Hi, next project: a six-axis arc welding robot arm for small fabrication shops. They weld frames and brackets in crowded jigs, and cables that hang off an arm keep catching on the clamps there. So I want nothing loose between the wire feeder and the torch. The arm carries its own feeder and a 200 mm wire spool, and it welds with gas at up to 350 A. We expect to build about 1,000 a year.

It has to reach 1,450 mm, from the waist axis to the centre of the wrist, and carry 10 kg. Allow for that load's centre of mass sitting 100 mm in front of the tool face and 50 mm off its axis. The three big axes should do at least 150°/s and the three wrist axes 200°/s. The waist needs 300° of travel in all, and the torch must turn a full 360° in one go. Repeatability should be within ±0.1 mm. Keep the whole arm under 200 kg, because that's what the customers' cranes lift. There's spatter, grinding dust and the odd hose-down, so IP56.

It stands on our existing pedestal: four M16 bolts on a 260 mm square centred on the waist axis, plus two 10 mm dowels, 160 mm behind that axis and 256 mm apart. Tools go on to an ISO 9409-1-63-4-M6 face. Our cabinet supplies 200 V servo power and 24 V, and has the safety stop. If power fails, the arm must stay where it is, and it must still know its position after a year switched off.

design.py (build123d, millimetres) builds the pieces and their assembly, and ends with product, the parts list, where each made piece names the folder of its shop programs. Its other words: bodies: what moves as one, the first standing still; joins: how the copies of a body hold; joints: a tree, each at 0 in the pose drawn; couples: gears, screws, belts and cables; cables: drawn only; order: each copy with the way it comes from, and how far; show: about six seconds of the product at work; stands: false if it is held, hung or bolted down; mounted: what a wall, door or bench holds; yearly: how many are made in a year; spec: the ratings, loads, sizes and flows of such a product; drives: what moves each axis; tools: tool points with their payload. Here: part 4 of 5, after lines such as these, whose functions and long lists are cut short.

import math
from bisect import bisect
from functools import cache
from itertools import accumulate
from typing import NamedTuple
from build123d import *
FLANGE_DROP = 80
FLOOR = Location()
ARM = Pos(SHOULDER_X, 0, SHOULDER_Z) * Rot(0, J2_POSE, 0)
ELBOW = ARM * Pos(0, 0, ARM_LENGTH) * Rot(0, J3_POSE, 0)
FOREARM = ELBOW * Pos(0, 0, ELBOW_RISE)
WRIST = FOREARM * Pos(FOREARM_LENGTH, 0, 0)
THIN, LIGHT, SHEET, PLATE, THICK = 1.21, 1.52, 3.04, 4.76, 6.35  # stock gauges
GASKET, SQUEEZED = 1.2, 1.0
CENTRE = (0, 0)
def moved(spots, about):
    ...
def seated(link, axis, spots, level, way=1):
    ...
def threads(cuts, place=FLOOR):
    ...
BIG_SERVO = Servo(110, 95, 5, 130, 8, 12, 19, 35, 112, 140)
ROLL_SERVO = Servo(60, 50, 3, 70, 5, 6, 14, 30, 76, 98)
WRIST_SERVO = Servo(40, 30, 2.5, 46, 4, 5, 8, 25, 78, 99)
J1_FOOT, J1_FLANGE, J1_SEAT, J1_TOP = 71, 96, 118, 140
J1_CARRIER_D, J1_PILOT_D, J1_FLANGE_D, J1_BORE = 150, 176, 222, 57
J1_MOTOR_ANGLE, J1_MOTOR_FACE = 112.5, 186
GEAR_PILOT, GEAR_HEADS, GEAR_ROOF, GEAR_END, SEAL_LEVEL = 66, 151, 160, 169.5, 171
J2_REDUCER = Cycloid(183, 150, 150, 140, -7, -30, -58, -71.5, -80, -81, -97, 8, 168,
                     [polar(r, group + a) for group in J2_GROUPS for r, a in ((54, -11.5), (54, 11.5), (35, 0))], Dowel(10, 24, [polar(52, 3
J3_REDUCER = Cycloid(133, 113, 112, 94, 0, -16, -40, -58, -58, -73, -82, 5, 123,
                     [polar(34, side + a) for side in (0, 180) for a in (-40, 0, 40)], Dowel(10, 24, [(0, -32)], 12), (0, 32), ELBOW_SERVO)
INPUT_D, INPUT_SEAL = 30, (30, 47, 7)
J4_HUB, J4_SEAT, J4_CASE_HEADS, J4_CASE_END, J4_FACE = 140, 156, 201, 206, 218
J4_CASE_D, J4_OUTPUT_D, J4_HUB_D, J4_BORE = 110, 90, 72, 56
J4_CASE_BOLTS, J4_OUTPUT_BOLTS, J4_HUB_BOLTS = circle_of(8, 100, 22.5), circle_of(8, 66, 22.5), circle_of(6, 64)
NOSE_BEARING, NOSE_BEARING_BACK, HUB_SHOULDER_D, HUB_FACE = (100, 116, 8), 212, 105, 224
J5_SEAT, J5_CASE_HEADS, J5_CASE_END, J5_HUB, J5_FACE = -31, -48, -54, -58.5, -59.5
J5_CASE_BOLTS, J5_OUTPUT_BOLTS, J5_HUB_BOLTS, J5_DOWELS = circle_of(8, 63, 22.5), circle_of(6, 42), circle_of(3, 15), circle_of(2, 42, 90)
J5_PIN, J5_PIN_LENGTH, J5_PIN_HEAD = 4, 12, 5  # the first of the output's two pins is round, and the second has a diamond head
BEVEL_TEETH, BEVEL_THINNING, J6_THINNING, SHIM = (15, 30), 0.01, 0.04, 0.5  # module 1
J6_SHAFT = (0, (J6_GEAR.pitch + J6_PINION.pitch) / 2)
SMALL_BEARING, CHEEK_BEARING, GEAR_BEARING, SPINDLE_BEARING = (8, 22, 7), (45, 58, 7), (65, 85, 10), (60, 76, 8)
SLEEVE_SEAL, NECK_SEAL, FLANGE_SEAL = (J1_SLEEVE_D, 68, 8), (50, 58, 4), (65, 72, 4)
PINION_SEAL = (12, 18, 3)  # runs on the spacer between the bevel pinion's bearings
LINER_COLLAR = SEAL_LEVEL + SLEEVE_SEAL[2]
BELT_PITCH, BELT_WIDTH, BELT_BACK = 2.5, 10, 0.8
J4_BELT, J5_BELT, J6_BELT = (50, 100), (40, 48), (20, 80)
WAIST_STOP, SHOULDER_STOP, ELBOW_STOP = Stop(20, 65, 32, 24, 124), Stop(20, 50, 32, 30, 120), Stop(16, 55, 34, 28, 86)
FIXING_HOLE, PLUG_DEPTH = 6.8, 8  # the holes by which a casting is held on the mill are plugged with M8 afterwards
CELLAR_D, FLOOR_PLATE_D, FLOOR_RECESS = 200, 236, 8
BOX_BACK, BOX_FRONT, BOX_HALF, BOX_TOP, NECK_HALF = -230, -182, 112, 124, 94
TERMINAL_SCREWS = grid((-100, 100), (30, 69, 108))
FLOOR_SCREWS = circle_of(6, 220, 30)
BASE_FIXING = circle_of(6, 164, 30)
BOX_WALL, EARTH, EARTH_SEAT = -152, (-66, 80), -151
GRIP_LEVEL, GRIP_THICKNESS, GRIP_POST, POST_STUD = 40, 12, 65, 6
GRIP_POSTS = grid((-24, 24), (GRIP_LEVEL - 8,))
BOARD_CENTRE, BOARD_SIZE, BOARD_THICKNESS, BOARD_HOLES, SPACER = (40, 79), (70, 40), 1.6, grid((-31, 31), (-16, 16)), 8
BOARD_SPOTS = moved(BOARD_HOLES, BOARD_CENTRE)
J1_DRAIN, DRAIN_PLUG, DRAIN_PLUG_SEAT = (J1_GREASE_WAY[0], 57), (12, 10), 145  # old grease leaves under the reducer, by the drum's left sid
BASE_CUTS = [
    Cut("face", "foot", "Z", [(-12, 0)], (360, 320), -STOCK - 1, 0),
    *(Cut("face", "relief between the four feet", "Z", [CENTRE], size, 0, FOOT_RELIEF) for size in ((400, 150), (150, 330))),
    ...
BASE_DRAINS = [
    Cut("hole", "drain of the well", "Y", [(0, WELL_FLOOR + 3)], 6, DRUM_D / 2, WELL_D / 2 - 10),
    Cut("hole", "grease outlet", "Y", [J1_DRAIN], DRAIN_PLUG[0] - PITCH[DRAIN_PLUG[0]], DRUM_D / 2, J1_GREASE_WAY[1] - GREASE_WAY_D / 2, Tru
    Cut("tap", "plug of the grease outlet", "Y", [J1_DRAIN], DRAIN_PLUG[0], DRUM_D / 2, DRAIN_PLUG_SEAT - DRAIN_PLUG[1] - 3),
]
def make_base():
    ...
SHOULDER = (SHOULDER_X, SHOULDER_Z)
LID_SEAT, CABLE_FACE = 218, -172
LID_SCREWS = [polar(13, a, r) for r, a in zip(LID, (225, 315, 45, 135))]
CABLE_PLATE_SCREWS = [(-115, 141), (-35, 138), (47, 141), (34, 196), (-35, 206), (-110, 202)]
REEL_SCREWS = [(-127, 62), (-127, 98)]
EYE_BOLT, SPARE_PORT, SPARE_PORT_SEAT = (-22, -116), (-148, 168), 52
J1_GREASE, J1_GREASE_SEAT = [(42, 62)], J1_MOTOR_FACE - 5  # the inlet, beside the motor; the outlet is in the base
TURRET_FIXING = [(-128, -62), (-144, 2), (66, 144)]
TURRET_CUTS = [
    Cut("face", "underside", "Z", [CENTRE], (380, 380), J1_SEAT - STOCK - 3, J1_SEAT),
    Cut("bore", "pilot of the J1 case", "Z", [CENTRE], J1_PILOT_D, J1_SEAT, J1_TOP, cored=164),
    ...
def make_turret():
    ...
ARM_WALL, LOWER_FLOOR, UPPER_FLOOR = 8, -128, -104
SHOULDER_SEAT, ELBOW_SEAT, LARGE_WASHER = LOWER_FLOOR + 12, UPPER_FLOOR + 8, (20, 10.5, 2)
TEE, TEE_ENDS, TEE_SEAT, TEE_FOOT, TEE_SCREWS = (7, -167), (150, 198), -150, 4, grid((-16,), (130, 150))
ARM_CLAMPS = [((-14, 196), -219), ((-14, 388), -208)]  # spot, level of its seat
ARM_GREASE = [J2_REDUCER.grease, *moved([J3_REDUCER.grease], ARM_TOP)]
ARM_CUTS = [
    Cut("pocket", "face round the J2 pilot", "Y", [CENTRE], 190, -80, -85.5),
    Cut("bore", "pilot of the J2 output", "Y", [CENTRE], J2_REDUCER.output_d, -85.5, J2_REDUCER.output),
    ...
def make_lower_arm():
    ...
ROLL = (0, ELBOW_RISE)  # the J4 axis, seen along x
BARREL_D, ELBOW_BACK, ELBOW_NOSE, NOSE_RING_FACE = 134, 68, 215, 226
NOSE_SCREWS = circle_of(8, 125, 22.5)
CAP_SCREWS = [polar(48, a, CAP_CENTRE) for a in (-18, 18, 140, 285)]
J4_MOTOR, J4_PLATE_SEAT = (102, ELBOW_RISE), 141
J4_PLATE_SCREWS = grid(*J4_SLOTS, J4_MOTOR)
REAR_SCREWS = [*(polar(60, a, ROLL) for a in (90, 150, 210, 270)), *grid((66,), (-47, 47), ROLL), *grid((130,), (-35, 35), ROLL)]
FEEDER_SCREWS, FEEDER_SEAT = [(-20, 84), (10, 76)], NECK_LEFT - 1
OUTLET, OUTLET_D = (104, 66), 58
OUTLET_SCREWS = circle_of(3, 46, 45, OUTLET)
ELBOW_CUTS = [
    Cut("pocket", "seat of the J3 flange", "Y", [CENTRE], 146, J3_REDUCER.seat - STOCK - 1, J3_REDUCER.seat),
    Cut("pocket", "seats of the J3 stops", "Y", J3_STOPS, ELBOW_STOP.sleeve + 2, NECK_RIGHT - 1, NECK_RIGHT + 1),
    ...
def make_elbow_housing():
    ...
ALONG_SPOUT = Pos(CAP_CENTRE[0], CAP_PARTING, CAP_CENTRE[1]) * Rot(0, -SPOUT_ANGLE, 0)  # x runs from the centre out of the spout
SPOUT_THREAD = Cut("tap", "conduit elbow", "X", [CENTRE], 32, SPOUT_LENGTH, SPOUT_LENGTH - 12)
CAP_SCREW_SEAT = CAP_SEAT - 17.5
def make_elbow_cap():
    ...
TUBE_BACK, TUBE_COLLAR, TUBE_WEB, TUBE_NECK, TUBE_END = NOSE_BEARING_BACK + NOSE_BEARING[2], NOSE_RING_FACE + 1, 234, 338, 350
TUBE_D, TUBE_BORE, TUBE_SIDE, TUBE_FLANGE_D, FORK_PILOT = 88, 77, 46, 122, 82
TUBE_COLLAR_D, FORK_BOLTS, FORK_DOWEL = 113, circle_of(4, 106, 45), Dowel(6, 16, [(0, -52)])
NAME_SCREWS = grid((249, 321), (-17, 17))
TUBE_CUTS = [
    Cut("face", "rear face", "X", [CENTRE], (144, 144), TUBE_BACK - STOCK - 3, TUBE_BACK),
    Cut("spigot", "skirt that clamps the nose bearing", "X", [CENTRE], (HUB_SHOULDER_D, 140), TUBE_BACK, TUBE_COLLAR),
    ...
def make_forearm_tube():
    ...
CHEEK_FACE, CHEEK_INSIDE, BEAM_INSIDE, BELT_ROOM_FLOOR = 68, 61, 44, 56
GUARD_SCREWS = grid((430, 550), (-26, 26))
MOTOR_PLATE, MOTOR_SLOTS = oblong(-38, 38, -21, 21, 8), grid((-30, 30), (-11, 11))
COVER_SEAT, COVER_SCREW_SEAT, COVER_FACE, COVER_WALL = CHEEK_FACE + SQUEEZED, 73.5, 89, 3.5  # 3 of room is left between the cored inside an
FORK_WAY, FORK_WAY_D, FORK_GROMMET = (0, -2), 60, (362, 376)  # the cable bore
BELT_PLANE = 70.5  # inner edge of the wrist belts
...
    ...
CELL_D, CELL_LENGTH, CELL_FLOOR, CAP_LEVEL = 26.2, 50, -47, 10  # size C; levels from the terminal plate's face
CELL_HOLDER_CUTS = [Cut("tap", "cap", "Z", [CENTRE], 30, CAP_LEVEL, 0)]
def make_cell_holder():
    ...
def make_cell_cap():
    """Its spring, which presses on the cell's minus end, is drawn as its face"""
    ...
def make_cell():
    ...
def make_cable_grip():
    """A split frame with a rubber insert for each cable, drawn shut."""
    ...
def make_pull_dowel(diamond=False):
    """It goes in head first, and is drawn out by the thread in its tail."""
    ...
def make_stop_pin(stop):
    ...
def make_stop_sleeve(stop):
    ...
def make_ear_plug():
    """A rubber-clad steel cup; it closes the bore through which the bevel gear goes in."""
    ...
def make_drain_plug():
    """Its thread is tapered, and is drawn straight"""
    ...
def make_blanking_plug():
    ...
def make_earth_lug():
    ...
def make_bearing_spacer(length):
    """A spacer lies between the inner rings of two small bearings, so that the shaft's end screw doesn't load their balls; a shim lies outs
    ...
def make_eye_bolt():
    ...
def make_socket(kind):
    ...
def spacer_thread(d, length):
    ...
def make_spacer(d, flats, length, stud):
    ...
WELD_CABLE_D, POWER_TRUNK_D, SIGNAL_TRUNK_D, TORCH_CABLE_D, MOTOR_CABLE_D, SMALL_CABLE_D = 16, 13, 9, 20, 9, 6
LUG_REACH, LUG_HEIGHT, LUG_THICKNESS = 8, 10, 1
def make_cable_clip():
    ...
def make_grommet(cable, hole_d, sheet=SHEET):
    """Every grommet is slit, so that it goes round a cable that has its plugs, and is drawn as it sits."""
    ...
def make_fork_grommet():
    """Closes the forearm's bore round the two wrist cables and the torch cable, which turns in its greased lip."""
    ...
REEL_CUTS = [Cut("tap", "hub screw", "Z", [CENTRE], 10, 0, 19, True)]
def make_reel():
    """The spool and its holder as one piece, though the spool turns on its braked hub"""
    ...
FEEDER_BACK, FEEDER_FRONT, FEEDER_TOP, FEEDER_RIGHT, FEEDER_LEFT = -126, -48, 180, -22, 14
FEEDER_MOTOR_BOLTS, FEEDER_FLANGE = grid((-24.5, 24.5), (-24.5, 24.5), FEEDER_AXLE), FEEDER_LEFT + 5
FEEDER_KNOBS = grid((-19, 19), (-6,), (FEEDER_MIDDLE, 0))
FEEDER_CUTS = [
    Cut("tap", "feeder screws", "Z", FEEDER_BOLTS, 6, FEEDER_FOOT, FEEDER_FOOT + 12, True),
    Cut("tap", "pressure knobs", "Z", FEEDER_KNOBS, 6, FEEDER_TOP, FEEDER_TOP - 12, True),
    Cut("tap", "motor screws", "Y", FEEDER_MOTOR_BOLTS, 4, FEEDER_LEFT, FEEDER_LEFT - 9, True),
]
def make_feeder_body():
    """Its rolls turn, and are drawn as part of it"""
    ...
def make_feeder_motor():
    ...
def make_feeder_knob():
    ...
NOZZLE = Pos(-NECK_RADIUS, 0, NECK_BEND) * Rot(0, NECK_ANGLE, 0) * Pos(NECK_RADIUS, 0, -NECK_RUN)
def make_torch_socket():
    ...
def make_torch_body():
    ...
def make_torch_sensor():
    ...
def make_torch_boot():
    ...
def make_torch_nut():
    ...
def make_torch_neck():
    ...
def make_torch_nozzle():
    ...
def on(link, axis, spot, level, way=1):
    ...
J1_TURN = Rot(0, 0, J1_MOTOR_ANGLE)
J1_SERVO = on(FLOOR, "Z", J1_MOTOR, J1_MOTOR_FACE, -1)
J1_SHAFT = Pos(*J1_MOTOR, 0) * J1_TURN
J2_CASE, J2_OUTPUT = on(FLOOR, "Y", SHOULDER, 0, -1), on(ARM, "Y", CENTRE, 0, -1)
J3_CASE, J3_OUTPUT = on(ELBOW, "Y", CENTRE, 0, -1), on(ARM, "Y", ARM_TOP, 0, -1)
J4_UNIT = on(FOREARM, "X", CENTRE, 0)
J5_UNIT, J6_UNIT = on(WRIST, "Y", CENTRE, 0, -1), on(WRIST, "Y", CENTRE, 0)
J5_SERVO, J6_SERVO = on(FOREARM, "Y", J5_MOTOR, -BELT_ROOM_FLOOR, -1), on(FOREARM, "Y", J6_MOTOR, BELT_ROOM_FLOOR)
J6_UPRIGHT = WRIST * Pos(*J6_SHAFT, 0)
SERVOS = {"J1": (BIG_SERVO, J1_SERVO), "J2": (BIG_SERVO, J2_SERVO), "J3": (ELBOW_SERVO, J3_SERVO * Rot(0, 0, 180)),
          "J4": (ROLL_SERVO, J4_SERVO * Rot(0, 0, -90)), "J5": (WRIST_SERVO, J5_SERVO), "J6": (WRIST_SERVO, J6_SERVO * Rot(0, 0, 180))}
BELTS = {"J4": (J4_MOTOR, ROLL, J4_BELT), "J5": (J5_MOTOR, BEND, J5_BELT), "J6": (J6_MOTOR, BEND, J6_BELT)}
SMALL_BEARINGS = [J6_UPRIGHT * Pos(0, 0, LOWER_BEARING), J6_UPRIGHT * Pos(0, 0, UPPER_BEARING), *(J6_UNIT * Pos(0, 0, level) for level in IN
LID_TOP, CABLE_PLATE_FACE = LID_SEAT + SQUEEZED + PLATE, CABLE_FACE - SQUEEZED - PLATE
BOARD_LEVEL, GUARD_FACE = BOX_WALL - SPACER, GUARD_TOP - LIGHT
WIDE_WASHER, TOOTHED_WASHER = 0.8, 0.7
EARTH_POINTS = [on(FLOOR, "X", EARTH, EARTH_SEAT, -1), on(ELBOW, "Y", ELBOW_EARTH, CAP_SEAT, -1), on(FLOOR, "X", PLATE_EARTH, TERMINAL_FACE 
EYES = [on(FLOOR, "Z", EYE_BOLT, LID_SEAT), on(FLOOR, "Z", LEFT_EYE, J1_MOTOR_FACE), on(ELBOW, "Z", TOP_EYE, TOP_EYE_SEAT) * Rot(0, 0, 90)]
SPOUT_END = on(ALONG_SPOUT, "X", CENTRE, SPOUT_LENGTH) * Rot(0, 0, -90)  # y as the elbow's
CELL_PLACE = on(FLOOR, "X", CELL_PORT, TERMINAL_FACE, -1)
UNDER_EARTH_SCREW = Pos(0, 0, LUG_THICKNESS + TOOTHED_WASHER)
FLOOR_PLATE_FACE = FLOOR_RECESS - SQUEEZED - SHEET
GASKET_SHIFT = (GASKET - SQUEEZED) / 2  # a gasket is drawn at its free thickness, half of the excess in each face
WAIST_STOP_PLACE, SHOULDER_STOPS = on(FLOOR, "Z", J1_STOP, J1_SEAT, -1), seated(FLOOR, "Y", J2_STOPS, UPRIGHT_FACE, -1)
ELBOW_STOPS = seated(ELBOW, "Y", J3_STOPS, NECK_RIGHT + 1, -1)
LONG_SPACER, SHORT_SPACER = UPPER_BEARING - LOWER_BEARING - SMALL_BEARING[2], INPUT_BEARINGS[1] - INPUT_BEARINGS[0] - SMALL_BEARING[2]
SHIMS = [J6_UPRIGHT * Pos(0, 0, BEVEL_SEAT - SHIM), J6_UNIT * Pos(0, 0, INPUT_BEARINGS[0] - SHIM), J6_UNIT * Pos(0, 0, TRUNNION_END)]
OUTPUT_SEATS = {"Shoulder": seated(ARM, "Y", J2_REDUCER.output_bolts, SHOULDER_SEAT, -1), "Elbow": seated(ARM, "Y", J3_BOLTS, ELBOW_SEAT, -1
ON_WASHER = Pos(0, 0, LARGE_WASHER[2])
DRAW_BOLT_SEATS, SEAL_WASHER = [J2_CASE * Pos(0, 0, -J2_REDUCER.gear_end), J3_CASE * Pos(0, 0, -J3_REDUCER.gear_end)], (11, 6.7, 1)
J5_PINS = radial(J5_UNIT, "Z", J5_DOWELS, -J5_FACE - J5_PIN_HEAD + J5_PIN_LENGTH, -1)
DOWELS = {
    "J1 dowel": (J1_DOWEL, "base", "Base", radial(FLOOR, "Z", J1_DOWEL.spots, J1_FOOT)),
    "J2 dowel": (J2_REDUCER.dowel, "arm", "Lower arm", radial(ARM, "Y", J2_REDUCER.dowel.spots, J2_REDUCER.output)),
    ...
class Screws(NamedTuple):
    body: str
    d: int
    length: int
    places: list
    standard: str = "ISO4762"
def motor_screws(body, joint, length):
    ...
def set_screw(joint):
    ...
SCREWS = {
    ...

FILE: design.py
    "J1 grease plug": Screws("turret", 8, PLUG_DEPTH, seated(FLOOR, "Z", J1_GREASE, J1_GREASE_SEAT), "ISO4026"),
    "Base plug": Screws("base", 8, PLUG_DEPTH, seated(FLOOR, "Z", BASE_FIXING, J1_FOOT + 4), "ISO4026"),
    "Turret plug": Screws("turret", 8, PLUG_DEPTH, seated(FLOOR, "Z", TURRET_FIXING, J1_SEAT, -1), "ISO4026"),
    "Earth screw": Screws("base", 6, 8, [EARTH_POINTS[0] * UNDER_EARTH_SCREW]),
    "Elbow earth screw": Screws("elbow", 6, 8, [EARTH_POINTS[1] * UNDER_EARTH_SCREW]),
    "Plate earth screw": Screws("base", 6, 8, [EARTH_POINTS[2] * UNDER_EARTH_SCREW]),
    "Arm earth screw": Screws("arm", 6, 8, [EARTH_POINTS[3] * UNDER_EARTH_SCREW]),
    "Grip screw": Screws("base", 5, 20, seated(FLOOR, "X", GRIP_POSTS, GRIP_BACK + GRIP_THICKNESS)),
    "Floor plate screw": Screws("base", 5, 10, seated(FLOOR, "Z", FLOOR_SCREWS, FLOOR_PLATE_FACE, -1), "ISO7380"),
    "Terminal plate screw": Screws("base", 5, 16, seated(FLOOR, "X", TERMINAL_SCREWS, TERMINAL_FACE, -1)),
    "Socket screw": Screws("base", 3, 8, seated(FLOOR, "X", SOCKET_SCREWS, TERMINAL_FACE - SOCKET_SEAT, -1)),
    "Board screw": Screws("base", 3, 6, seated(FLOOR, "X", BOARD_SPOTS, BOARD_LEVEL - BOARD_THICKNESS, -1)),
    "Lid screw": Screws("turret", 5, 12, seated(FLOOR, "Z", LID_SCREWS, LID_TOP)),
    "Cable plate screw": Screws("turret", 5, 12, seated(FLOOR, "Y", CABLE_PLATE_SCREWS, CABLE_PLATE_FACE, -1), "ISO7380"),
    "Reel bracket screw": Screws("turret", 8, 20, seated(FLOOR, "Z", REEL_SCREWS, J1_MOTOR_FACE + THICK)),
    "Reel screw": Screws("turret", 10, 20, seated(FLOOR, "Y", [REEL], REEL_BRACKET.back - THICK, -1)),
    "J2 case screw": Screws("turret", 8, 30, seated(FLOOR, "Y", J2_REDUCER.case_bolts(SHOULDER), J2_REDUCER.heads, -1)),
    "J2 motor screw": motor_screws("turret", "J2", 25),
    "J2 draw bolt": Screws("J2 motor", 6, 60, [DRAW_BOLT_SEATS[0] * Pos(0, 0, SEAL_WASHER[2])]),
    "J2 grease outlet": Screws("turret", 8, PLUG_DEPTH, seated(FLOOR, "Y", [J2_REDUCER.drain(SHOULDER)], J2_REDUCER.motor_face), "ISO4026"),
    "Shoulder screw": Screws("arm", 10, 40, [seat * ON_WASHER for seat in OUTPUT_SEATS["Shoulder"]]),
    "Elbow screw": Screws("arm", 10, 35, [seat * ON_WASHER for seat in OUTPUT_SEATS["Elbow"]]),
    "Arm grease plug": Screws("arm", 8, PLUG_DEPTH, [on(ARM, "Y", spot, level, -1) for spot, level in zip(ARM_GREASE, (LOWER_FLOOR, UPPER_FLOOR))], "ISO4026"),
    "Clip screw": Screws("arm", 6, 12, [on(ARM, "Y", spot, level - 2, -1) for spot, level in ARM_CLAMPS]),
    "Tee screw": Screws("arm", 5, 12, seated(ARM, "Y", TEE_SCREWS, TEE_SEAT - TEE_FOOT, -1)),
    "J3 case screw": Screws("elbow", 5, 30, seated(ELBOW, "Y", J3_REDUCER.case_bolts(), J3_REDUCER.heads, -1)),
    "J3 motor screw": motor_screws("elbow", "J3", 16),
    "J3 draw bolt": Screws("J3 motor", 6, 50, [DRAW_BOLT_SEATS[1] * Pos(0, 0, SEAL_WASHER[2])]),
    "J3 grease outlet": Screws("elbow", 8, PLUG_DEPTH, seated(ELBOW, "Y", [J3_REDUCER.drain()], J3_REDUCER.motor_face), "ISO4026"),
    "J4 case screw": Screws("elbow", 4, 55, seated(ELBOW, "X", moved(J4_CASE_BOLTS, ROLL), J4_CASE_HEADS)),
    "Nose ring screw": Screws("elbow", 4, 20, seated(ELBOW, "X", moved(NOSE_SCREWS, ROLL), NOSE_RING_FACE)),
    "J4 pulley screw": Screws("J4 input", 3, 25, seated(FOREARM, "X", J4_HUB_BOLTS, J4_PULLEY_BACK, -1)),
    "J4 motor screw": motor_screws("elbow", "J4", 12),
    "J4 set screw": set_screw("J4"),
    "J4 plate screw": Screws("elbow", 5, 16, seated(ELBOW, "X", J4_PLATE_SCREWS, J4_PLATE_SEAT + THICK)),
    "Elbow cover screw": Screws("elbow", 4, 10, seated(ELBOW, "X", REAR_SCREWS, ELBOW_COVER_FACE, -1)),
    "Cap screw": Screws("elbow", 4, 25, seated(ELBOW, "Y", CAP_SCREWS, CAP_SCREW_SEAT, -1)),
    "Outlet screw": Screws("elbow", 4, 12, seated(ELBOW, "Y", OUTLET_SCREWS, FEEDER_SEAT + PLATE), "ISO7380"),
    "Feeder bracket screw": Screws("elbow", 6, 16, seated(ELBOW, "Y", FEEDER_SCREWS, FEEDER_SEAT + PLATE)),
    "Feeder screw": Screws("elbow", 6, 12, seated(ELBOW, "Z", FEEDER_BOLTS, FEEDER_FOOT - PLATE, -1)),
    "Feeder motor screw": Screws("elbow", 4, 12, seated(ELBOW, "Y", FEEDER_MOTOR_BOLTS, FEEDER_FLANGE)),
    "Tube screw": Screws("forearm", 5, 25, seated(FOREARM, "X", J4_OUTPUT_BOLTS, TUBE_WEB)),
    "Fork screw": Screws("forearm", 8, 25, seated(FOREARM, "X", FORK_BOLTS, TUBE_NECK, -1)),
    "Name plate screw": Screws("forearm", 3, 6, seated(FOREARM, "Y", NAME_SCREWS, -TUBE_SIDE - THIN, -1), "ISO7380"),
    "Guard screw": Screws("forearm", 4, 10, seated(FOREARM, "Z", GUARD_SCREWS, GUARD_FACE, -1), "ISO7380"),
    "J5 motor screw": motor_screws("forearm", "J5", 10),
    "J6 motor screw": motor_screws("forearm", "J6", 10),
    "J5 set screw": set_screw("J5"),
    "J6 set screw": set_screw("J6"),
    "J5 plate screw": Screws("forearm", 4, 12, seated(J5_SERVO, "Z", MOTOR_SLOTS, THICK)),
    "J6 plate screw": Screws("forearm", 4, 12, seated(J6_SERVO, "Z", MOTOR_SLOTS, THICK)),
    "Right cover screw": Screws("forearm", 4, 12, seated(FOREARM, "Y", COVER_SCREWS, -COVER_SCREW_SEAT, -1)),
    "Left cover screw": Screws("forearm", 4, 12, seated(FOREARM, "Y", COVER_SCREWS, COVER_SCREW_SEAT)),
    "J5 output screw": Screws("forearm", 4, 10, seated(WRIST, "Y", J5_OUTPUT_BOLTS, -CHEEK_FACE + 4, -1)),
    "J5 case screw": Screws("wrist", 3, 25, seated(WRIST, "Y", J5_CASE_BOLTS, J5_CASE_HEADS, -1)),
    "J5 pulley screw": Screws("J5 input", 3, 25, seated(J5_UNIT, "Z", J5_HUB_BOLTS, PULLEY_HEADS)),
    "Trunnion screw": Screws("wrist", 3, 16, seated(WRIST, "Y", TRUNNION_BOLTS, TRUNNION_HEADS)),
    "J6 pulley screw": Screws("J6 input", 3, 8, seated(J6_UNIT, "Z", [CENTRE], SQUARE_END + WIDE_WASHER), "ISO7380"),
    "Bevel gear screw": Screws("J6 shaft", 3, 8, seated(J6_UPRIGHT, "Z", [CENTRE], BEVEL_TOP + WIDE_WASHER)),
    "Wrist grease plug": Screws("wrist", 6, 6, [on(WRIST, "X", port.spots[0], port.top - 1.5 * port.way, port.way) for port in WRIST_PORTS], "ISO4026"),
    "Bearing cap screw": Screws("wrist", 4, 12, seated(WRIST, "Z", WRIST_CAP_BOLTS, BEARING_CAP_HEADS, -1)),
    "Flange screw": Screws("flange", 3, 20, seated(WRIST, "Z", FLANGE_BOLTS, FLANGE_HEADS, -1)),
    "Tool screw": Screws("flange", 6, 10, seated(WRIST, "Z", TOOL_BOLTS, TOOL_HEADS, -1)),
    "Holder screw": Screws("flange", 5, 16, seated(WRIST, "Z", POST_SCREWS, HOLDER_HEADS)),
    "Clamp screw": Screws("flange", 4, 20, seated(WRIST, "X", CLAMP_SCREWS, CLAMP_HEADS)),
}


def screws(name):
    kind = SCREWS[name]
    return [place * make_screw(kind.standard, kind.d, kind.length) for place in kind.places]


def dowels(name):
    kind, _, _, places = DOWELS[name]
    pin = make_diamond_pin(kind.d, kind.length, kind.head) if kind.head else make_dowel(kind.d, kind.length)
    return [place * Pos(0, 0, -kind.length / 2) * pin for place in places]


def servo_part(joint, make):
    servo, place = SERVOS[joint]
    return place * make(servo)


if __name__ == "__main__":
    eye, spacer, clip, knob, motor_plate, washer = make_eye_bolt(), make_spacer(3, 5.5, SPACER, 4.5), make_cable_clip(), make_feeder_knob(), make_wrist_motor_plate(), ring(9, 3.2, 0, WIDE_WASHER)
    cover_gasket, large_washer = make_cover_gasket(), ring(*LARGE_WASHER[:2], 0, LARGE_WASHER[2])
    seal_washer, j4_shim, grip_post = ring(*SEAL_WASHER[:2], 0, SEAL_WASHER[2]), make_j4_shim(), make_spacer(5, 8, GRIP_POST, POST_STUD)
    earth_lug, toothed_washer = make_earth_lug(), ring(11, 6.4, LUG_THICKNESS, LUG_THICKNESS + TOOTHED_WASHER)
    assembly = Compound(children=[
        FLOOR * make_base(),  # Base-1
        Pos(0, 0, FLOOR_PLATE_FACE) * make_floor_plate(),  # Floor plate-1
        Pos(0, 0, FLOOR_RECESS - SQUEEZED - GASKET_SHIFT) * make_floor_gasket(),  # Floor gasket-1
        *[place * earth_lug for place in EARTH_POINTS],  # Earth lug
        *[place * toothed_washer for place in EARTH_POINTS],  # Toothed washer
        on(FLOOR, "X", CENTRE, TERMINAL_FACE) * make_terminal_plate(),  # Terminal plate-1
        on(FLOOR, "X", CENTRE, BOX_BACK - SQUEEZED - GASKET_SHIFT) * make_terminal_gasket(),  # Terminal gasket-1
        on(FLOOR, "X", POWER_SOCKET.spot, TERMINAL_FACE, -1) * make_socket(POWER_SOCKET),  # Harness socket-1
        on(FLOOR, "X", SIGNAL_SOCKET.spot, TERMINAL_FACE, -1) * make_socket(SIGNAL_SOCKET),  # Signal socket-1
        on(FLOOR, "X", WELD_SOCKET, TERMINAL_FACE, -1) * make_welding_socket(),  # Welding socket-1
        CELL_PLACE * make_cell_holder(),  # Cell holder-1
        CELL_PLACE * make_cell(),  # Encoder cell-1
        CELL_PLACE * Pos(0, 0, CAP_LEVEL) * make_cell_cap(),  # Cell cap-1
        *[place * grip_post for place in seated(FLOOR, "X", GRIP_POSTS, GRIP_BACK - GRIP_POST)],  # Grip post
        on(FLOOR, "X", CENTRE, GRIP_BACK) * make_cable_grip(),  # Cable grip-1
        *[place * make_gland(12, 4) for place in seated(FLOOR, "X", GAS_PORTS, TERMINAL_FACE, -1)],  # Gas fitting
        *[place * spacer for place in seated(FLOOR, "X", BOARD_SPOTS, BOX_WALL, -1)],  # Board spacer
        on(FLOOR, "X", BOARD_CENTRE, BOARD_LEVEL, -1) * make_battery_board(),  # Battery board-1
        on(FLOOR, "Y", J1_DRAIN, DRAIN_PLUG_SEAT) * make_drain_plug(),  # J1 drain plug-1
        FLOOR * make_j1_sleeve(),  # J1 sleeve-1
        Pos(0, 0, SLEEVE_SEAT - GASKET_SHIFT) * make_sleeve_gasket(),  # Sleeve gasket-1
        FLOOR * make_j1_carrier(),  # J1 reducer carrier-1
        FLOOR * make_j1_case(),  # J1 reducer case-1
        J1_TURN * make_j1_input(),  # J1 reducer input-1
        Pos(0, 0, J1_RING) * make_o_ring(J1_PILOT_D),  # J1 O-ring-1
        J1_TURN * make_centre_gear(),  # Centre gear-1
        Pos(0, 0, GEAR_ROOF) * make_ring_with_balls(GEAR_BEARING),  # Gear bearing inner-1
        Pos(0, 0, GEAR_ROOF) * make_floating_ring(GEAR_BEARING),  # Gear bearing outer-1
        on(FLOOR, "Z", CENTRE, LINER_COLLAR, -1) * make_lip_seal(SLEEVE_SEAL),  # Sleeve seal-1
        FLOOR * make_j1_liner(),  # J1 liner-1
        FLOOR * make_turret(),  # Turret-1
        WAIST_STOP_PLACE * make_stop_pin(WAIST_STOP),  # Waist stop pin-1
        *[place * make_stop_pin(SHOULDER_STOP) for place in SHOULDER_STOPS],  # Stop pin
        WAIST_STOP_PLACE * make_stop_sleeve(WAIST_STOP),  # Waist stop sleeve-1
        *[place * make_stop_sleeve(SHOULDER_STOP) for place in SHOULDER_STOPS],  # Stop sleeve
        servo_part("J1", make_stator),  # J1 stator-1
        J1_SERVO * Rot(0, 0, -J1_MOTOR_ANGLE) * make_rotor(BIG_SERVO),  # J1 rotor-1
        servo_part("J1", make_brake),  # J1 brake-1
        servo_part("J1", make_encoder),  # J1 encoder-1
        J1_SHAFT * make_j1_pinion(),  # J1 pinion-1
        J1_SHAFT * Pos(0, 0, PINION_STEP - 2) * ring(24, 6.6, 0, 2),  # Pinion washer-1
        Pos(0, 0, LID_SEAT - GASKET_SHIFT) * make_lid_gasket(),  # Lid gasket-1
        Pos(0, 0, LID_SEAT + SQUEEZED) * make_turret_lid(),  # Turret lid-1
        *[place * make_gland(25, MOTOR_CABLE_D) for place in seated(FLOOR, "Z", LID_GLANDS, LID_TOP)],  # Motor cable gland
        on(FLOOR, "Y", CENTRE, CABLE_FACE + GASKET_SHIFT, -1) * make_cable_gasket(),  # Cable gasket-1
        on(FLOOR, "Y", CENTRE, CABLE_FACE - SQUEEZED, -1) * make_cable_plate(),  # Cable plate-1
        on(FLOOR, "Y", HARNESS_GLAND, CABLE_PLATE_FACE, -1) * make_conduit_fitting(),  # Harness gland-1
        on(FLOOR, "Y", WELD_GLAND, CABLE_PLATE_FACE, -1) * make_gland(25, WELD_CABLE_D),  # Welding cable gland-1
        on(FLOOR, "X", SPARE_PORT, SPARE_PORT_SEAT) * make_blanking_plug(),  # Blanking plug-1
        *[place * eye for place in EYES],  # Eye bolt
        Pos(0, 0, J1_MOTOR_FACE) * make_reel_bracket(),  # Reel bracket-1
        on(FLOOR, "Y", REEL, REEL_BRACKET.back) * make_reel(),  # Wire reel-1
        J2_CASE * make_cycloid_case(J2_REDUCER),  # J2 reducer case-1
        J2_OUTPUT * make_cycloid_output(J2_REDUCER),  # J2 reducer output-1
        J2_CASE * make_cycloid_input(J2_REDUCER),  # J2 reducer input-1
        J2_CASE * Pos(0, 0, -J2_REDUCER.seat - 8) * make_o_ring(J2_REDUCER.pilot_d),  # J2 O-ring-1
        J2_CASE * Pos(0, 0, -J2_REDUCER.floor - INPUT_SEAL[2]) * make_lip_seal(INPUT_SEAL),  # Input seal-1
        *[place * seal_washer for place in DRAW_BOLT_SEATS],  # Seal washer
        servo_part("J2", make_stator),  # J2 stator-1
        servo_part("J2", make_rotor),  # J2 rotor-1
        servo_part("J2", make_brake),  # J2 brake-1
        servo_part("J2", make_encoder),  # J2 encoder-1
        ARM * make_lower_arm(),  # Lower arm-1
        *[place * large_washer for place in OUTPUT_SEATS["Shoulder"]],  # Shoulder washer
        *[place * large_washer for place in OUTPUT_SEATS["Elbow"]],  # Elbow washer
        *[on(ARM, "Y", spot, level, -1) * clip for spot, level in ARM_CLAMPS],  # Cable clip
        ARM * make_conduit_tee(),  # Conduit tee-1
        ELBOW * make_elbow_housing(),  # Elbow housing-1
        J3_CASE * make_cycloid_case(J3_REDUCER),  # J3 reducer case-1
        J3_OUTPUT * make_cycloid_output(J3_REDUCER),  # J3 reducer output-1
        J3_CASE * Rot(0, 0, 180) * make_cycloid_input(J3_REDUCER),  # J3 reducer input-1
        J3_CASE * Pos(0, 0, -J3_REDUCER.seat - 8) * make_o_ring(J3_REDUCER.pilot_d),  # J3 O-ring-1
        J3_CASE * Pos(0, 0, -J3_REDUCER.floor - INPUT_SEAL[2]) * make_lip_seal(INPUT_SEAL),  # Input seal-2
        servo_part("J3", make_stator),  # J3 stator-1
        servo_part("J3", make_rotor),  # J3 rotor-1
        servo_part("J3", make_brake),  # J3 brake-1
        servo_part("J3", make_encoder),  # J3 encoder-1
        *[place * make_stop_pin(ELBOW_STOP) for place in ELBOW_STOPS],  # Elbow stop pin
        *[place * make_stop_sleeve(ELBOW_STOP) for place in ELBOW_STOPS],  # Elbow stop sleeve
        J4_UNIT * make_j4_case(),  # J4 reducer case-1
        J4_UNIT * make_j4_output(),  # J4 reducer output-1
        J4_UNIT * make_j4_input(),  # J4 reducer input-1
        J4_UNIT * Pos(0, 0, J4_RING) * make_o_ring(J4_CASE_D),  # J4 O-ring-1
        J4_UNIT * make_j4_pulley(),  # J4 pulley-1
        J4_UNIT * make_j4_hub(),  # J4 hub-1
        *[J4_UNIT * Pos(0, 0, level) * j4_shim for level in (J4_FACE, HUB_FACE)],  # J4 shim
        J4_UNIT * Pos(0, 0, NOSE_BEARING_BACK) * make_inner_ring(NOSE_BEARING),  # Nose bearing inner-1
        J4_UNIT * Pos(0, 0, NOSE_BEARING_BACK) * make_outer_ring(NOSE_BEARING),  # Nose bearing outer-1
        J4_UNIT * make_nose_ring(),  # Nose ring-1
        on(ELBOW, "X", J4_MOTOR, J4_PLATE_SEAT) * make_j4_motor_plate(),  # J4 motor plate-1
        servo_part("J4", make_stator),  # J4 stator-1
        servo_part("J4", make_rotor),  # J4 rotor-1
        servo_part("J4", make_brake),  # J4 brake-1
        servo_part("J4", make_encoder),  # J4 encoder-1

        SERVOS["J4"][1] * make_motor_pulley(ROLL_SERVO, J4_BELT[0]),  # J4 motor pulley-1
        on(ELBOW, "X", CENTRE, J4_PULLEY_BACK + 0.5) * make_belt(*BELTS["J4"]),  # J4 belt-1
        on(ELBOW, "X", CENTRE, ELBOW_BACK - SQUEEZED - GASKET_SHIFT) * make_elbow_gasket(),  # Elbow gasket-1
        on(ELBOW, "X", CENTRE, ELBOW_COVER_FACE) * make_elbow_cover(),  # Elbow cover-1
        on(ELBOW, "X", ROLL, ELBOW_COVER_FACE) * make_grommet(TORCH_CABLE_D, GROMMET_HOLE),  # Torch cable grommet-1
        *[place * make_grommet(SMALL_CABLE_D, LEAD_HOLE) for place in seated(ELBOW, "X", FEEDER_LEADS, ELBOW_COVER_FACE)],  # Lead grommet
        ELBOW * make_elbow_cap(),  # Elbow cap-1
        ELBOW * SPOUT_END * make_conduit_elbow(),  # Conduit elbow-1
        on(ELBOW, "Y", CENTRE, FEEDER_SEAT + PLATE, -1) * make_outlet_plate(),  # Outlet plate-1
        on(ELBOW, "Y", OUTLET, FEEDER_SEAT + PLATE) * make_gland(25, SMALL_CABLE_D, OUTLET_WAYS),  # Outlet gland-1
        on(ELBOW, "Y", CENTRE, FEEDER_SEAT + PLATE, -1) * make_feeder_bracket(),  # Feeder bracket-1
        ELBOW * make_feeder_body(),  # Feeder body-1
        ELBOW * make_feeder_motor(),  # Feeder motor-1
        *[place * knob for place in seated(ELBOW, "Z", FEEDER_KNOBS, FEEDER_TOP)],  # Feeder knob
        FOREARM * make_forearm_tube(),  # Forearm tube-1
        J4_UNIT * make_j4_sleeve(),  # J4 sleeve-1
        on(FOREARM, "Y", CENTRE, -TUBE_SIDE, -1) * make_name_plate(),  # Name plate-1
        FOREARM * make_fork(),  # Fork-1
        on(FOREARM, "X", FORK_WAY, 0) * make_fork_grommet(),  # Fork grommet-1
        FOREARM * make_right_cover(),  # Right cover-1
        FOREARM * make_left_cover(),  # Left cover-1
        *[on(FOREARM, "Y", CENTRE, level + GASKET_SHIFT, -1) * cover_gasket for level in (-CHEEK_FACE, COVER_SEAT)],  # Cover gasket
        FOREARM * Pos(0, 0, GUARD_TOP - GASKET_SHIFT) * make_window_seal(),  # Window seal-1
        FOREARM * make_channel_guard(),  # Channel guard-1
        *[place * make_grommet(SMALL_CABLE_D, PLUG_HOLE, LIGHT) for place in seated(FOREARM, "Z", WRIST_LEADS, GUARD_FACE)],  # Guard grommet
        *[place * motor_plate for place in (J5_SERVO, J6_SERVO)],  # Wrist motor plate
        servo_part("J5", make_stator),  # J5 stator-1
        servo_part("J5", make_rotor),  # J5 rotor-1
        servo_part("J5", make_brake),  # J5 brake-1
        servo_part("J5", make_encoder),  # J5 encoder-1
        J5_SERVO * make_motor_pulley(WRIST_SERVO, J5_BELT[0]),  # J5 motor pulley-1
        on(FOREARM, "Y", CENTRE, -BELT_PLANE, -1) * make_belt(*BELTS["J5"]),  # J5 belt-1
        servo_part("J6", make_stator),  # J6 stator-1
        servo_part("J6", make_rotor),  # J6 rotor-1
        servo_part("J6", make_brake),  # J6 brake-1
        servo_part("J6", make_encoder),  # J6 encoder-1
        SERVOS["J6"][1] * make_motor_pulley(WRIST_SERVO, J6_BELT[0]),  # J6 motor pulley-1
        on(FOREARM, "Y", CENTRE, BELT_PLANE + BELT_WIDTH, -1) * make_belt(*BELTS["J6"]),  # J6 belt-1
        WRIST * make_wrist_housing(),  # Wrist housing-1
        J5_UNIT * make_j5_case(),  # J5 reducer case-1
        J5_UNIT * make_j5_output(),  # J5 reducer output-1
        J5_UNIT * make_j5_input(),  # J5 reducer input-1
        J5_PINS[0] * make_pull_dowel(),  # J5 dowel-1
        J5_PINS[1] * make_pull_dowel(diamond=True),  # J5 diamond pin-1
        J5_UNIT * make_j5_pulley(),  # J5 pulley-1
        J6_UNIT * Pos(0, 0, CHEEK_INSIDE) * make_ring_with_balls(CHEEK_BEARING),  # Cheek bearing inner-1
        J6_UNIT * Pos(0, 0, CHEEK_INSIDE) * make_floating_ring(CHEEK_BEARING),  # Cheek bearing outer-1
        J6_UNIT * make_trunnion(),  # Trunnion-1
        *[place * make_inner_ring(SMALL_BEARING) for place in SMALL_BEARINGS],  # Shaft bearing inner
        *[place * make_outer_ring(SMALL_BEARING) for place in SMALL_BEARINGS],  # Shaft bearing outer
        J6_UPRIGHT * Pos(0, 0, UPPER_BEARING - LONG_SPACER) * make_bearing_spacer(LONG_SPACER),  # Long spacer-1
        J6_UNIT * Pos(0, 0, INPUT_BEARINGS[1] - SHORT_SPACER) * make_bearing_spacer(SHORT_SPACER),  # Short spacer-1
        on(J6_UNIT, "Z", CENTRE, INPUT_BEARINGS[1] - 0.5, -1) * make_lip_seal(PINION_SEAL),  # Pinion seal-1
        *[place * make_bearing_spacer(SHIM) for place in SHIMS],  # Mesh shim
        J6_UNIT * Pos(0, 0, J6_SHAFT[1]) * make_bevel_pinion(),  # Bevel pinion-1
        J6_UNIT * make_j6_pulley(),  # J6 pulley-1
        on(J6_UPRIGHT, "Z", CENTRE, 0, -1) * make_bevel_gear(),  # Bevel gear-1
        *[place * washer for place in (J6_UPRIGHT * Pos(0, 0, BEVEL_TOP), J6_UNIT * Pos(0, 0, SQUARE_END))],  # Wide washer
        J6_UPRIGHT * make_pinion_shaft(),  # Pinion shaft-1
        J6_UPRIGHT * Pos(0, 0, EAR_PLUG) * make_ear_plug(),  # Ear plug-1
        on(WRIST, "Z", CENTRE, LOWER_BEARING + NECK_SEAL[2], -1) * make_lip_seal(NECK_SEAL),  # Neck seal-1
        WRIST * make_spindle(),  # Spindle-1
        WRIST * Pos(0, 0, BEARING_FOOT) * make_inner_ring(SPINDLE_BEARING),  # Spindle bearing inner-1
        WRIST * Pos(0, 0, BEARING_FOOT) * make_outer_ring(SPINDLE_BEARING),  # Spindle bearing outer-1
        WRIST * make_bearing_cap(),  # Bearing cap-1
        WRIST * Pos(0, 0, BEARING_CAP_TOP - GASKET_SHIFT) * make_wrist_gasket(),  # Wrist gasket-1
        WRIST * Pos(0, 0, WRIST_CAP_END + 0.5) * make_lip_seal(FLANGE_SEAL),  # Flange seal-1
        WRIST * make_tool_flange(),  # Tool flange-1
        WRIST * make_j6_sleeve(),  # J6 sleeve-1
        WRIST * Pos(*TOOL_DOWEL, -FLANGE_DROP - 6) * make_dowel(6, 12),  # Tool dowel-1
        WRIST * make_torch_ring(),  # Torch ring-1
        WRIST * make_torch_holder(),  # Torch holder-1
        WRIST * make_torch_clamp(),  # Torch clamp-1
        WRIST * make_torch_socket(),  # Torch socket-1
        WRIST * make_torch_body(),  # Torch body-1
        WRIST * make_torch_sensor(),  # Torch collision sensor-1
        WRIST * make_torch_boot(),  # Torch boot-1
        WRIST * make_torch_nut(),  # Torch nut-1
        WRIST * make_torch_neck(),  # Torch neck-1
        WRIST * NOZZLE * make_torch_nozzle(),  # Torch nozzle-1
        *dowels("J1 dowel"),  # J1 dowel
        *dowels("J2 dowel"),  # J2 dowel
        *dowels("J3 dowel"),  # J3 dowel
        *dowels("J4 dowel"),  # J4 dowel
        *dowels("Fork dowel"),  # Fork dowel
        *dowels("J5 case dowel"),  # J5 case dowel
        *dowels("Flange dowel"),  # Flange dowel
        *dowels("Holder dowel"),  # Holder dowel
        *dowels("Holder diamond pin"),  # Holder diamond pin
        *screws("J1 gear screw"),  # J1 gear screw
        *screws("J1 case screw"),  # J1 case screw
        *screws("J1 carrier screw"),  # J1 carrier screw
        *screws("J1 sleeve screw"),  # J1 sleeve screw
        *screws("J1 pinion screw"),  # J1 pinion screw
        *screws("J1 motor screw"),  # J1 motor screw
        *screws("J1 grease plug"),  # J1 grease plug
        *screws("Base plug"),  # Base plug
        *screws("Turret plug"),  # Turret plug
        *screws("Earth screw"),  # Earth screw
        *screws("Elbow earth screw"),  # Elbow earth screw
        *screws("Plate earth screw"),  # Plate earth screw
        *screws("Arm earth screw"),  # Arm earth screw
        *screws("Grip screw"),  # Grip screw
        *screws("Floor plate screw"),  # Floor plate screw
        *screws("Terminal plate screw"),  # Terminal plate screw
        *screws("Socket screw"),  # Socket screw
        *screws("Board screw"),  # Board screw
        *screws("Lid screw"),  # Lid screw
        *screws("Cable plate screw"),  # Cable plate screw
        *screws("Reel bracket screw"),  # Reel bracket screw
        *screws("Reel screw"),  # Reel screw
        *screws("J2 case screw"),  # J2 case screw
        *screws("J2 motor screw"),  # J2 motor screw
        *screws("J2 draw bolt"),  # J2 draw bolt
        *screws("J2 grease outlet"),  # J2 grease outlet
        *screws("Shoulder screw"),  # Shoulder screw
        *screws("Elbow screw"),  # Elbow screw
        *screws("Arm grease plug"),  # Arm grease plug
        *screws("Clip screw"),  # Clip screw
        *screws("Tee screw"),  # Tee screw
        *screws("J3 case screw"),  # J3 case screw
        *screws("J3 motor screw"),  # J3 motor screw
        *screws("J3 draw bolt"),  # J3 draw bolt
        *screws("J3 grease outlet"),  # J3 grease outlet
        *screws("J4 case screw"),  # J4 case screw
        *screws("Nose ring screw"),  # Nose ring screw
        *screws("J4 pulley screw"),  # J4 pulley screw
        *screws("J4 motor screw"),  # J4 motor screw
        *screws("J4 set screw"),  # J4 set screw
        *screws("J4 plate screw"),  # J4 plate screw
        *screws("Elbow cover screw"),  # Elbow cover screw
        *screws("Cap screw"),  # Cap screw
        *screws("Outlet screw"),  # Outlet screw
        *screws("Feeder bracket screw"),  # Feeder bracket screw
        *screws("Feeder screw"),  # Feeder screw
        *screws("Feeder motor screw"),  # Feeder motor screw
        *screws("Tube screw"),  # Tube screw
        *screws("Fork screw"),  # Fork screw
        *screws("Name plate screw"),  # Name plate screw
        *screws("Guard screw"),  # Guard screw
        *screws("J5 motor screw"),  # J5 motor screw
        *screws("J6 motor screw"),  # J6 motor screw
        *screws("J5 set screw"),  # J5 set screw
        *screws("J6 set screw"),  # J6 set screw
        *screws("J5 plate screw"),  # J5 plate screw
        *screws("J6 plate screw"),  # J6 plate screw
        *screws("Right cover screw"),  # Right cover screw
        *screws("Left cover screw"),  # Left cover screw
        *screws("J5 output screw"),  # J5 output screw
        *screws("J5 case screw"),  # J5 case screw
        *screws("J5 pulley screw"),  # J5 pulley screw
        *screws("Trunnion screw"),  # Trunnion screw
        *screws("J6 pulley screw"),  # J6 pulley screw
        *screws("Bevel gear screw"),  # Bevel gear screw
        *screws("Wrist grease plug"),  # Wrist grease plug
        *screws("Bearing cap screw"),  # Bearing cap screw
        *screws("Flange screw"),  # Flange screw
        *screws("Tool screw"),  # Tool screw
        *screws("Holder screw"),  # Holder screw
        *screws("Clamp screw"),  # Clamp screw
    ])


# ================================================================ the product
BLUE, BLACK, ZINC, STEEL, ALUMINIUM, COPPER = "#1f66c8 paint", "#202022 paint", "zinc steel", "steel", "aluminium", "copper"
CAST_ALLOY, BAR_ALLOY, SHEET_STEEL, GEAR_STEEL = "aluminium A356", "aluminium 6061-T6", "mild steel S235", "alloy steel 42CrMo4"


def made(name, material, finish, cuts=(), place=FLOOR):
    return {name: {"folder": name.lower().replace(" ", "_"), "material": material, "finish": finish, **({"threads": threads(cuts, place)} if threads(cuts) else {})}}


def bought(name, sold_as, grams, finish=STEEL, material="steel", tapped=()):
    return {name: {"bought": sold_as, "grams": grams, "finish": finish, "material": material, **({"threads": list(tapped)} if tapped else {})}}


def servo_pieces(joint, rating, grams):
    sold_as = f"{joint} AC servo motor 200 V {rating}, with thermal protector, 24 V brake and 17-bit absolute encoder"
    shares = {"stator": (0.55, BLACK), "rotor": (0.22, STEEL), "brake": (0.18, BLACK), "encoder": (0.05, "#202022 plastic")}
    tapped = threads(ROTOR_END) if SERVOS[joint][0].shaft == BIG_SERVO.shaft else ()
    return {key: value for part, (share, finish) in shares.items()
            for key, value in bought(f"{joint} {part}", sold_as, round(share * grams), finish, tapped=tapped if part == "rotor" else ()).items()}


def reducer_pieces(joint, sold_as, parts, finish="blackened steel"):
    return {key: value for part, (grams, cuts) in parts.items() for key, value in bought(f"{joint} reducer {part}", sold_as, grams, finish, tapped=threads(cuts)).items()}


def bearing_pieces(name, sold_as, grams):
    return {**bought(f"{name} inner", sold_as, 0.4 * grams), **bought(f"{name} outer", sold_as, 0.6 * grams)}


def seal_piece(name, size, grams):
    return bought(name, "radial shaft seal {} x {} x {}".format(*size), grams, "black rubber", "rubber NBR")


def o_ring_piece(joint, d):
    return bought(f"{joint} O-ring", f"O-ring {math.floor(d - 1.6 * CORD)} x {CORD}", 2, "black rubber", "rubber NBR")


def dowel_piece(name, kind):
    if not kind.head:
        return {name: {"bought": f"ISO2338 {kind.d}x{kind.length}"}}
    grams = 7.85e-3 * make_diamond_pin(kind.d, kind.length, kind.head).volume
    return bought(name, f"hardened diamond locating pin {kind.d} m6 x {kind.length}, head {kind.head:g}", round(grams, 1))


def sleeve_piece(name, stop, grams):
    return bought(name, f"polyurethane buffer sleeve {stop.d} x {stop.sleeve} x {stop.length - stop.sunk}", grams, "black rubber", "TPU")


TORCH = "robot MIG torch 350 A, air-cooled, 22 degree neck, with keyed insulated shank and collision sensor"
PIECES = {
    **made("Base", "cast iron", BLUE, BASE_CUTS + BASE_DRAINS), **made("Turret", "ductile iron", BLUE, TURRET_CUTS), **made("Lower arm", CAST_ALLOY, BLUE, ARM_CUTS),
    **made("Elbow housing", CAST_ALLOY, BLUE, ELBOW_CUTS), **made("Elbow cap", CAST_ALLOY, BLUE, [SPOUT_THREAD], ALONG_SPOUT), **made("Forearm tube", CAST_ALLOY, BLUE, TUBE_CUTS),
    **made("Fork", CAST_ALLOY, BLUE, FORK_CUTS), **made("Right cover", CAST_ALLOY, BLUE), **made("Left cover", CAST_ALLOY, BLUE), **made("Wrist housing", CAST_ALLOY, BLUE, WRIST_CUTS + WRIST_PORTS),
    **made("J1 sleeve", "steel C45", STEEL), **made("Centre gear", GEAR_STEEL, STEEL), **made("J1 pinion", GEAR_STEEL, STEEL), **made("J4 sleeve", "acetal (POM)", "white plastic"),
    **made("J6 sleeve", "acetal (POM)", "black plastic"), **made("J1 liner", "acetal (POM)", "white plastic"), **made("Window seal", "rubber NBR", "black rubber"),
    **made("J4 hub", "steel C45", STEEL), **made("J4 shim", SHEET_STEEL, STEEL), **made("Nose ring", BAR_ALLOY, BLUE), **made("Channel guard", SHEET_STEEL, BLACK),
    **made("J4 pulley", BAR_ALLOY, ALUMINIUM), **made("J5 pulley", BAR_ALLOY, ALUMINIUM), **made("J6 pulley", BAR_ALLOY, ALUMINIUM), **made("Trunnion", "steel C45", STEEL),
    **made("Pinion shaft", GEAR_STEEL, STEEL, PINION_SHAFT_CUTS), **made("Spindle", GEAR_STEEL, STEEL, SPINDLE_CUTS), **made("Tool flange", "steel C45", "nickel", TOOL_FLANGE_CUTS),
    **made("Bearing cap", BAR_ALLOY, ALUMINIUM), **made("Torch ring", BAR_ALLOY, ALUMINIUM), **made("Torch holder", BAR_ALLOY, ALUMINIUM, HOLDER_CUTS), **made("Torch clamp", BAR_ALLOY, ALUMINIUM),
    **made("Terminal plate", SHEET_STEEL, BLACK, TERMINAL_PLATE.cuts), **made("Floor plate", SHEET_STEEL, ZINC), **made("Turret lid", SHEET_STEEL, "#6c6c72 paint", TURRET_LID.cuts),
    **made("Cable plate", SHEET_STEEL, BLACK, CABLE_PLATE.cuts), **made("Outlet plate", SHEET_STEEL, BLACK, OUTLET_PLATE.cuts), **made("Elbow cover", "aluminium 5052-H32", BLUE),
    **made("J4 motor plate", SHEET_STEEL, ZINC, J4_PLATE.cuts), **made("Wrist motor plate", SHEET_STEEL, ZINC, WRIST_PLATE.cuts), **made("Name plate", "aluminium 5052-H32", "#38383a paint"),
    **made("Reel bracket", SHEET_STEEL, BLUE), **made("Feeder bracket", SHEET_STEEL, BLACK), **made("Battery board", "FR4", "green plastic"),
    **{key: value for place in ("Terminal", "Floor", "Sleeve", "Lid", "Cable", "Elbow", "Cover", "Wrist") for key, value in made(f"{place} gasket", "rubber NBR", "black rubber").items()},
    **servo_pieces("J1", "1.8 kW 6 N m", 6500), **servo_pieces("J2", "1.8 kW 6 N m", 6500), **servo_pieces("J3", "750 W 2.4 N m", 2900),
    **servo_pieces("J4", "200 W 0.64 N m", 1200), **servo_pieces("J5", "100 W 0.32 N m", 600), **servo_pieces("J6", "100 W 0.32 N m", 600),
    **reducer_pieces("J1", "hollow cycloidal reducer, size 50C, 32.54:1, 490 N m", {"case": (6000, ()), "carrier": (7600, J1_CARRIER_CUTS), "input": (1000, J1_INPUT_CUTS)}),
    **reducer_pieces("J2", "cycloidal reducer, size 60N, 121:1, 600 N m", {"case": (3700, ()), "output": (4900, cycloid_cuts(J2_REDUCER)), "input": (300, ())}),
    **reducer_pieces("J3", "cycloidal reducer, size 25N, 107.66:1, 245 N m", {"case": (1600, ()), "output": (1950, cycloid_cuts(J3_REDUCER)), "input": (250, ())}, STEEL),
    **reducer_pieces("J4", "large-bore strain wave gear unit, size 32, 50:1, 43 N m", {"case": (900, ()), "output": (800, J4_OUTPUT_CUTS), "input": (500, J4_INPUT_CUTS)}, STEEL),
    **reducer_pieces("J5", "flat strain wave gear unit, size 20, 100:1, 28 N m", {"case": (260, ()), "output": (260, J5_OUTPUT_CUTS), "input": (130, J5_INPUT_CUTS)}, STEEL),
    **bearing_pieces("Gear bearing", "ball bearing 6813 C3, 65 x 85 x 10", 125), **bearing_pieces("Cheek bearing", "sealed ball bearing 6809, 45 x 58 x 7", 40),
    **bearing_pieces("Nose bearing", "sealed crossed roller bearing RA10008, 100 x 116 x 8", 160),
    **bearing_pieces("Spindle bearing", "crossed roller bearing RA6008, 60 x 76 x 8", 90), **bearing_pieces("Shaft bearing", "sealed ball bearing 608-2RS, 8 x 22 x 7", 12),
    **seal_piece("Sleeve seal", SLEEVE_SEAL, 20), **seal_piece("Pinion seal", PINION_SEAL, 1), **seal_piece("Input seal", INPUT_SEAL, 10), **seal_piece("Neck seal", NECK_SEAL, 5), **seal_piece("Flange seal", FLANGE_SEAL, 6),
    **o_ring_piece("J1", J1_PILOT_D), **o_ring_piece("J2", J2_REDUCER.pilot_d), **o_ring_piece("J3", J3_REDUCER.pilot_d), **o_ring_piece("J4", J4_CASE_D),
    **bought("Ear plug", "rubber-clad steel sealing cap 32 x 7", 8, BLUE, "rubber NBR"),
    **bought("Bevel pinion", "hardened and lapped bevel pinion shaft, module 1, 15 teeth", 18, tapped=threads(BEVEL_PINION_CUTS)), **bought("Bevel gear", "hardened and lapped bevel gear, module 1, 30 teeth", 26),
    **{key: value for joint, grams in (("J4", 45), ("J5", 30), ("J6", 9)) for key, value in {
        **bought(f"{joint} motor pulley", f"flanged timing pulley T2.5, {BELTS[joint][2][0]} teeth, bore {SERVOS[joint][0].shaft}", grams, ALUMINIUM, BAR_ALLOY, threads([set_screw_cut(SERVOS[joint][0])])),
        **bought(f"{joint} belt", belt_name(*BELTS[joint]), 9, "black rubber", "rubber CR")}.items()},
    **bought("Pinion washer", "shaft end washer 6.6 x 24 x 2", 7), **bought("Wide washer", "washer ISO 7093 M3", 0.4), **bought("Seal washer", "bonded seal washer M6, 6.7 x 11 x 1", 0.4),
    **bought("Long spacer", f"ground spacer 8 x 12 x {LONG_SPACER:g}", 4), **bought("Short spacer", f"hardened and ground spacer 8 x 12 x {SHORT_SPACER:g}", 2),
    **bought("Mesh shim", f"shim pack 8 x 12, picked in steps of 0.01 about {SHIM:g}", 0.25),
    **bought("J5 dowel", f"pull dowel DIN 7979 {J5_PIN} m6 x {J5_PIN_LENGTH}", 1), **bought("J5 diamond pin", f"hardened diamond locating pin {J5_PIN} m6 x {J5_PIN_LENGTH}, head {J5_PIN_HEAD}, with pull thread", 0.8),
    "Tool dowel": {"bought": "ISO2338 6x12"}, **{key: value for name, (kind, *_) in DOWELS.items() for key, value in dowel_piece(name, kind).items()},
    **{key: value for joint in OUTPUT_SEATS for key, value in bought(f"{joint} washer", "hardened washer ISO 7089 M10, 300 HV", 3.6, "blackened steel").items()},
    **{name: {"bought": f"ISO2338 {stop.d}x{stop.length}"} for name, stop in (("Waist stop pin", WAIST_STOP), ("Stop pin", SHOULDER_STOP), ("Elbow stop pin", ELBOW_STOP))},
    **sleeve_piece("Waist stop sleeve", WAIST_STOP, 5), **sleeve_piece("Stop sleeve", SHOULDER_STOP, 8), **sleeve_piece("Elbow stop sleeve", ELBOW_STOP, 10),
    **bought("Earth lug", "angled ring terminal M6, 2.5 mm2", 2, "brass", "brass"), **bought("Toothed washer", "toothed lock washer DIN 6798 A 6.4", 0.4, ZINC),
    **bought("Lead grommet", "slit lip grommet 6 x 11 x 3", 1, "black rubber", "rubber NBR"), **bought("Guard grommet", "slit lip grommet 6 x 18 x 1.5", 3, "black rubber", "rubber NBR"),
    **bought("J1 drain plug", "screw plug DIN 906 M12 x 1.5", 7, "blackened steel", tapped=male(*DRAIN_PLUG)),
    **bought("Blanking plug", "blanking plug M20 x 1.5", 8, "black plastic", "PA6", male(20, 9)), **bought("Eye bolt", "eye bolt DIN 580 M10", 110, ZINC, tapped=male(10, 17)),
    **bought("Harness socket", "keyed flange socket MS3102 28-21 with gasket, 37 poles, 500 V 13 A", 90, ZINC, BAR_ALLOY),
    **bought("Signal socket", "keyed flange socket MS3112 20-41 with gasket, 41 poles, 7.5 A", 35, ZINC, BAR_ALLOY),
    **bought("Welding socket", "insulated welding cable socket 50-70, 400 A, M25 x 1.5", 110, "black plastic", "brass", male(25, 10)),
    **bought("Cell holder", "sealed panel holder for one C cell, with its contacts and leads, M32 x 1.5", 22, "black plastic", "PA6", male(32, 7) + threads(CELL_HOLDER_CUTS)),
    **bought("Cell cap", "screw cap M30 x 1.5 with seal and contact spring", 30, ALUMINIUM, BAR_ALLOY, male(30, 7)),
    **bought("Encoder cell", "primary cell ER26500, size C, 3.6 V 8.5 Ah, not rechargeable", 53),
    **bought("Cable grip", "split strain relief frame with seven rubber inserts", 40, "black plastic", "PA6"),
    **bought("Grip post", f"hexagon spacer M5 x {GRIP_POST}, male and female", 27, ZINC, tapped=male(5, POST_STUD) + threads(spacer_thread(5, GRIP_POST))),
    **bought("Gas fitting", "push-in gas fitting 6 mm, M12 x 1.5", 18, "nickel", "brass", male(12, 7)), **bought("Board spacer", "hexagon spacer M3 x 8, male and female", 1.5, "brass", "brass", male(3, 4.5) + threads(spacer_thread(3, SPACER))),
    **bought("Motor cable gland", "split cable gland M25 x 1.5", 16, "black plastic", "PA6", male(25, 7)), **bought("Harness gland", "sealed fitting for 28 mm conduit, M32 x 1.5", 85, "nickel", "brass", male(32, 7)),
    **bought("Welding cable gland", "cable gland M25 x 1.5", 52, "nickel", "brass", male(25, 7)), **bought("Outlet gland", "split cable gland M25 x 1.5, two ways", 16, "black plastic", "PA6", male(25, 7)),
    **bought("Cable clip", "rubber-lined P-clip 16 mm", 9, BLACK), **bought("Torch cable grommet", f"slit lip grommet {TORCH_CABLE_D} x {GROMMET_HOLE} x 3", 6, "black rubber", "rubber NBR"),
    **bought("Conduit elbow", "sealed 45 degree swivel elbow for 28 mm conduit, M32 x 1.5", 24, "black plastic", "PA6", male(32, KNEE_THREAD)),
    **bought("Conduit tee", "sealed tee for 28 mm conduit with fixing foot and a gland in its branch", 26, "black plastic", "PA6"), **bought("Fork grommet", "slit push-in lip grommet 62, three ways", 38, "black rubber", "rubber NBR"),
    **bought("Wire reel", "insulated spool holder with braked hub, hose post and a nearly empty D200 spool", 1200, "#c9cdc4 plastic", "ABS", threads(REEL_CUTS)),

    **bought("Feeder body", "four-roll feed plate for welding wire 0.8 to 1.6, with insulating foot and torch socket", 900, ALUMINIUM, BAR_ALLOY, threads(FEEDER_CUTS)), **bought("Feeder motor", "feed gearmotor 24 V 80 W with thermal protector", 1200, "#8c8c90 paint"), **bought("Feeder knob", "roll pressure knob with M6 stud", 20, "black plastic", "PA6", male(6, 9)),
    **bought("Torch socket", TORCH, 60, "black plastic", "PA6"), **bought("Torch body", TORCH, 220, COPPER, COPPER), **bought("Torch collision sensor", TORCH, 260, ALUMINIUM, BAR_ALLOY),
    **bought("Torch boot", TORCH, 40, "black plastic", "PA6"), **bought("Torch nut", TORCH, 70, COPPER, COPPER), **bought("Torch neck", TORCH, 110, BLACK, COPPER), **bought("Torch nozzle", TORCH, 70, COPPER, COPPER),
    **{name: {"bought": f"{kind.standard} M{kind.d}x{kind.length}", "finish": "blackened steel"} for name, kind in SCREWS.items()},
}


def ones(*names):
    return [f"{name}-1" for name in names]


def copies(name, *numbers):
    return [f"{name}-{n}" for n in numbers or range(1, len(SCREWS[name].places) + 1)]


def motor_case(joint):
    return ones(f"{joint} stator", f"{joint} brake", f"{joint} encoder")


TORCH_PARTS = ones("Torch socket", "Torch body", "Torch collision sensor", "Torch boot", "Torch nut", "Torch neck", "Torch nozzle")
WASHERS = {joint: copies(f"{joint} washer", *range(1, len(seats) + 1)) for joint, seats in OUTPUT_SEATS.items()}
DOWEL_COPIES = {name: copies(name, *range(1, len(kind.spots) + 1)) for name, (kind, *_) in DOWELS.items()}
BODIES = {
    "base": ones("Base"),
    "turret": [*ones("Turret", "J1 reducer case", "J1 O-ring", "Gear bearing outer", "Sleeve seal", "J1 liner", "Lid gasket", "Turret lid", "Cable gasket", "Cable plate", "Harness gland", "Welding cable gland",
                     "Blanking plug", "Waist stop pin", "Waist stop sleeve", "Reel bracket", "Wire reel", "J2 reducer case", "J2 O-ring", "Input seal"), *copies("Stop pin", 1, 2), *copies("Stop sleeve", 1, 2),
               *copies("Eye bolt", 1, 2), *copies("Motor cable gland", 1, 2), *motor_case("J1"), *motor_case("J2")],
    "arm": [*ones("Lower arm", "J2 reducer output", "J3 reducer output", "Conduit tee"), *copies("Cable clip", 1, 2), *WASHERS["Shoulder"], *WASHERS["Elbow"], "Earth lug-4", "Toothed washer-4"],
    "elbow": [*ones("Elbow housing", "J3 reducer case", "J3 O-ring", "J4 reducer case", "J4 O-ring", "J4 motor plate", "J4 belt", "Elbow cover", "Torch cable grommet", "Elbow cap", "Outlet plate", "Feeder bracket"),
              "Input seal-2", *copies("Elbow stop pin", 1, 2), *copies("Elbow stop sleeve", 1, 2), "Eye bolt-3", *ones("Outlet gland", "Nose ring", "Nose bearing outer"), *copies("Lead grommet", 1, 2, 3),
              "Earth lug-2", "Toothed washer-2", *ones("Feeder body", "Feeder motor", "Conduit elbow", "Elbow gasket"), *copies("Feeder knob", 1, 2), *motor_case("J3"), *motor_case("J4")],
    "forearm": [*ones("Forearm tube", "J4 reducer output", "J4 sleeve", "Name plate", "Fork", "Fork grommet", "Right cover", "Left cover", "J5 belt", "J6 belt", "J5 reducer output", "Cheek bearing outer"),
                *ones("J4 hub", "Nose bearing inner", "Window seal", "Channel guard"), *copies("J4 shim", 1, 2), *copies("Guard grommet", 1, 2), *copies("Cover gasket", 1, 2), *copies("Wrist motor plate", 1, 2), *ones("J5 dowel", "J5 diamond pin"), *motor_case("J5"), *motor_case("J6")],
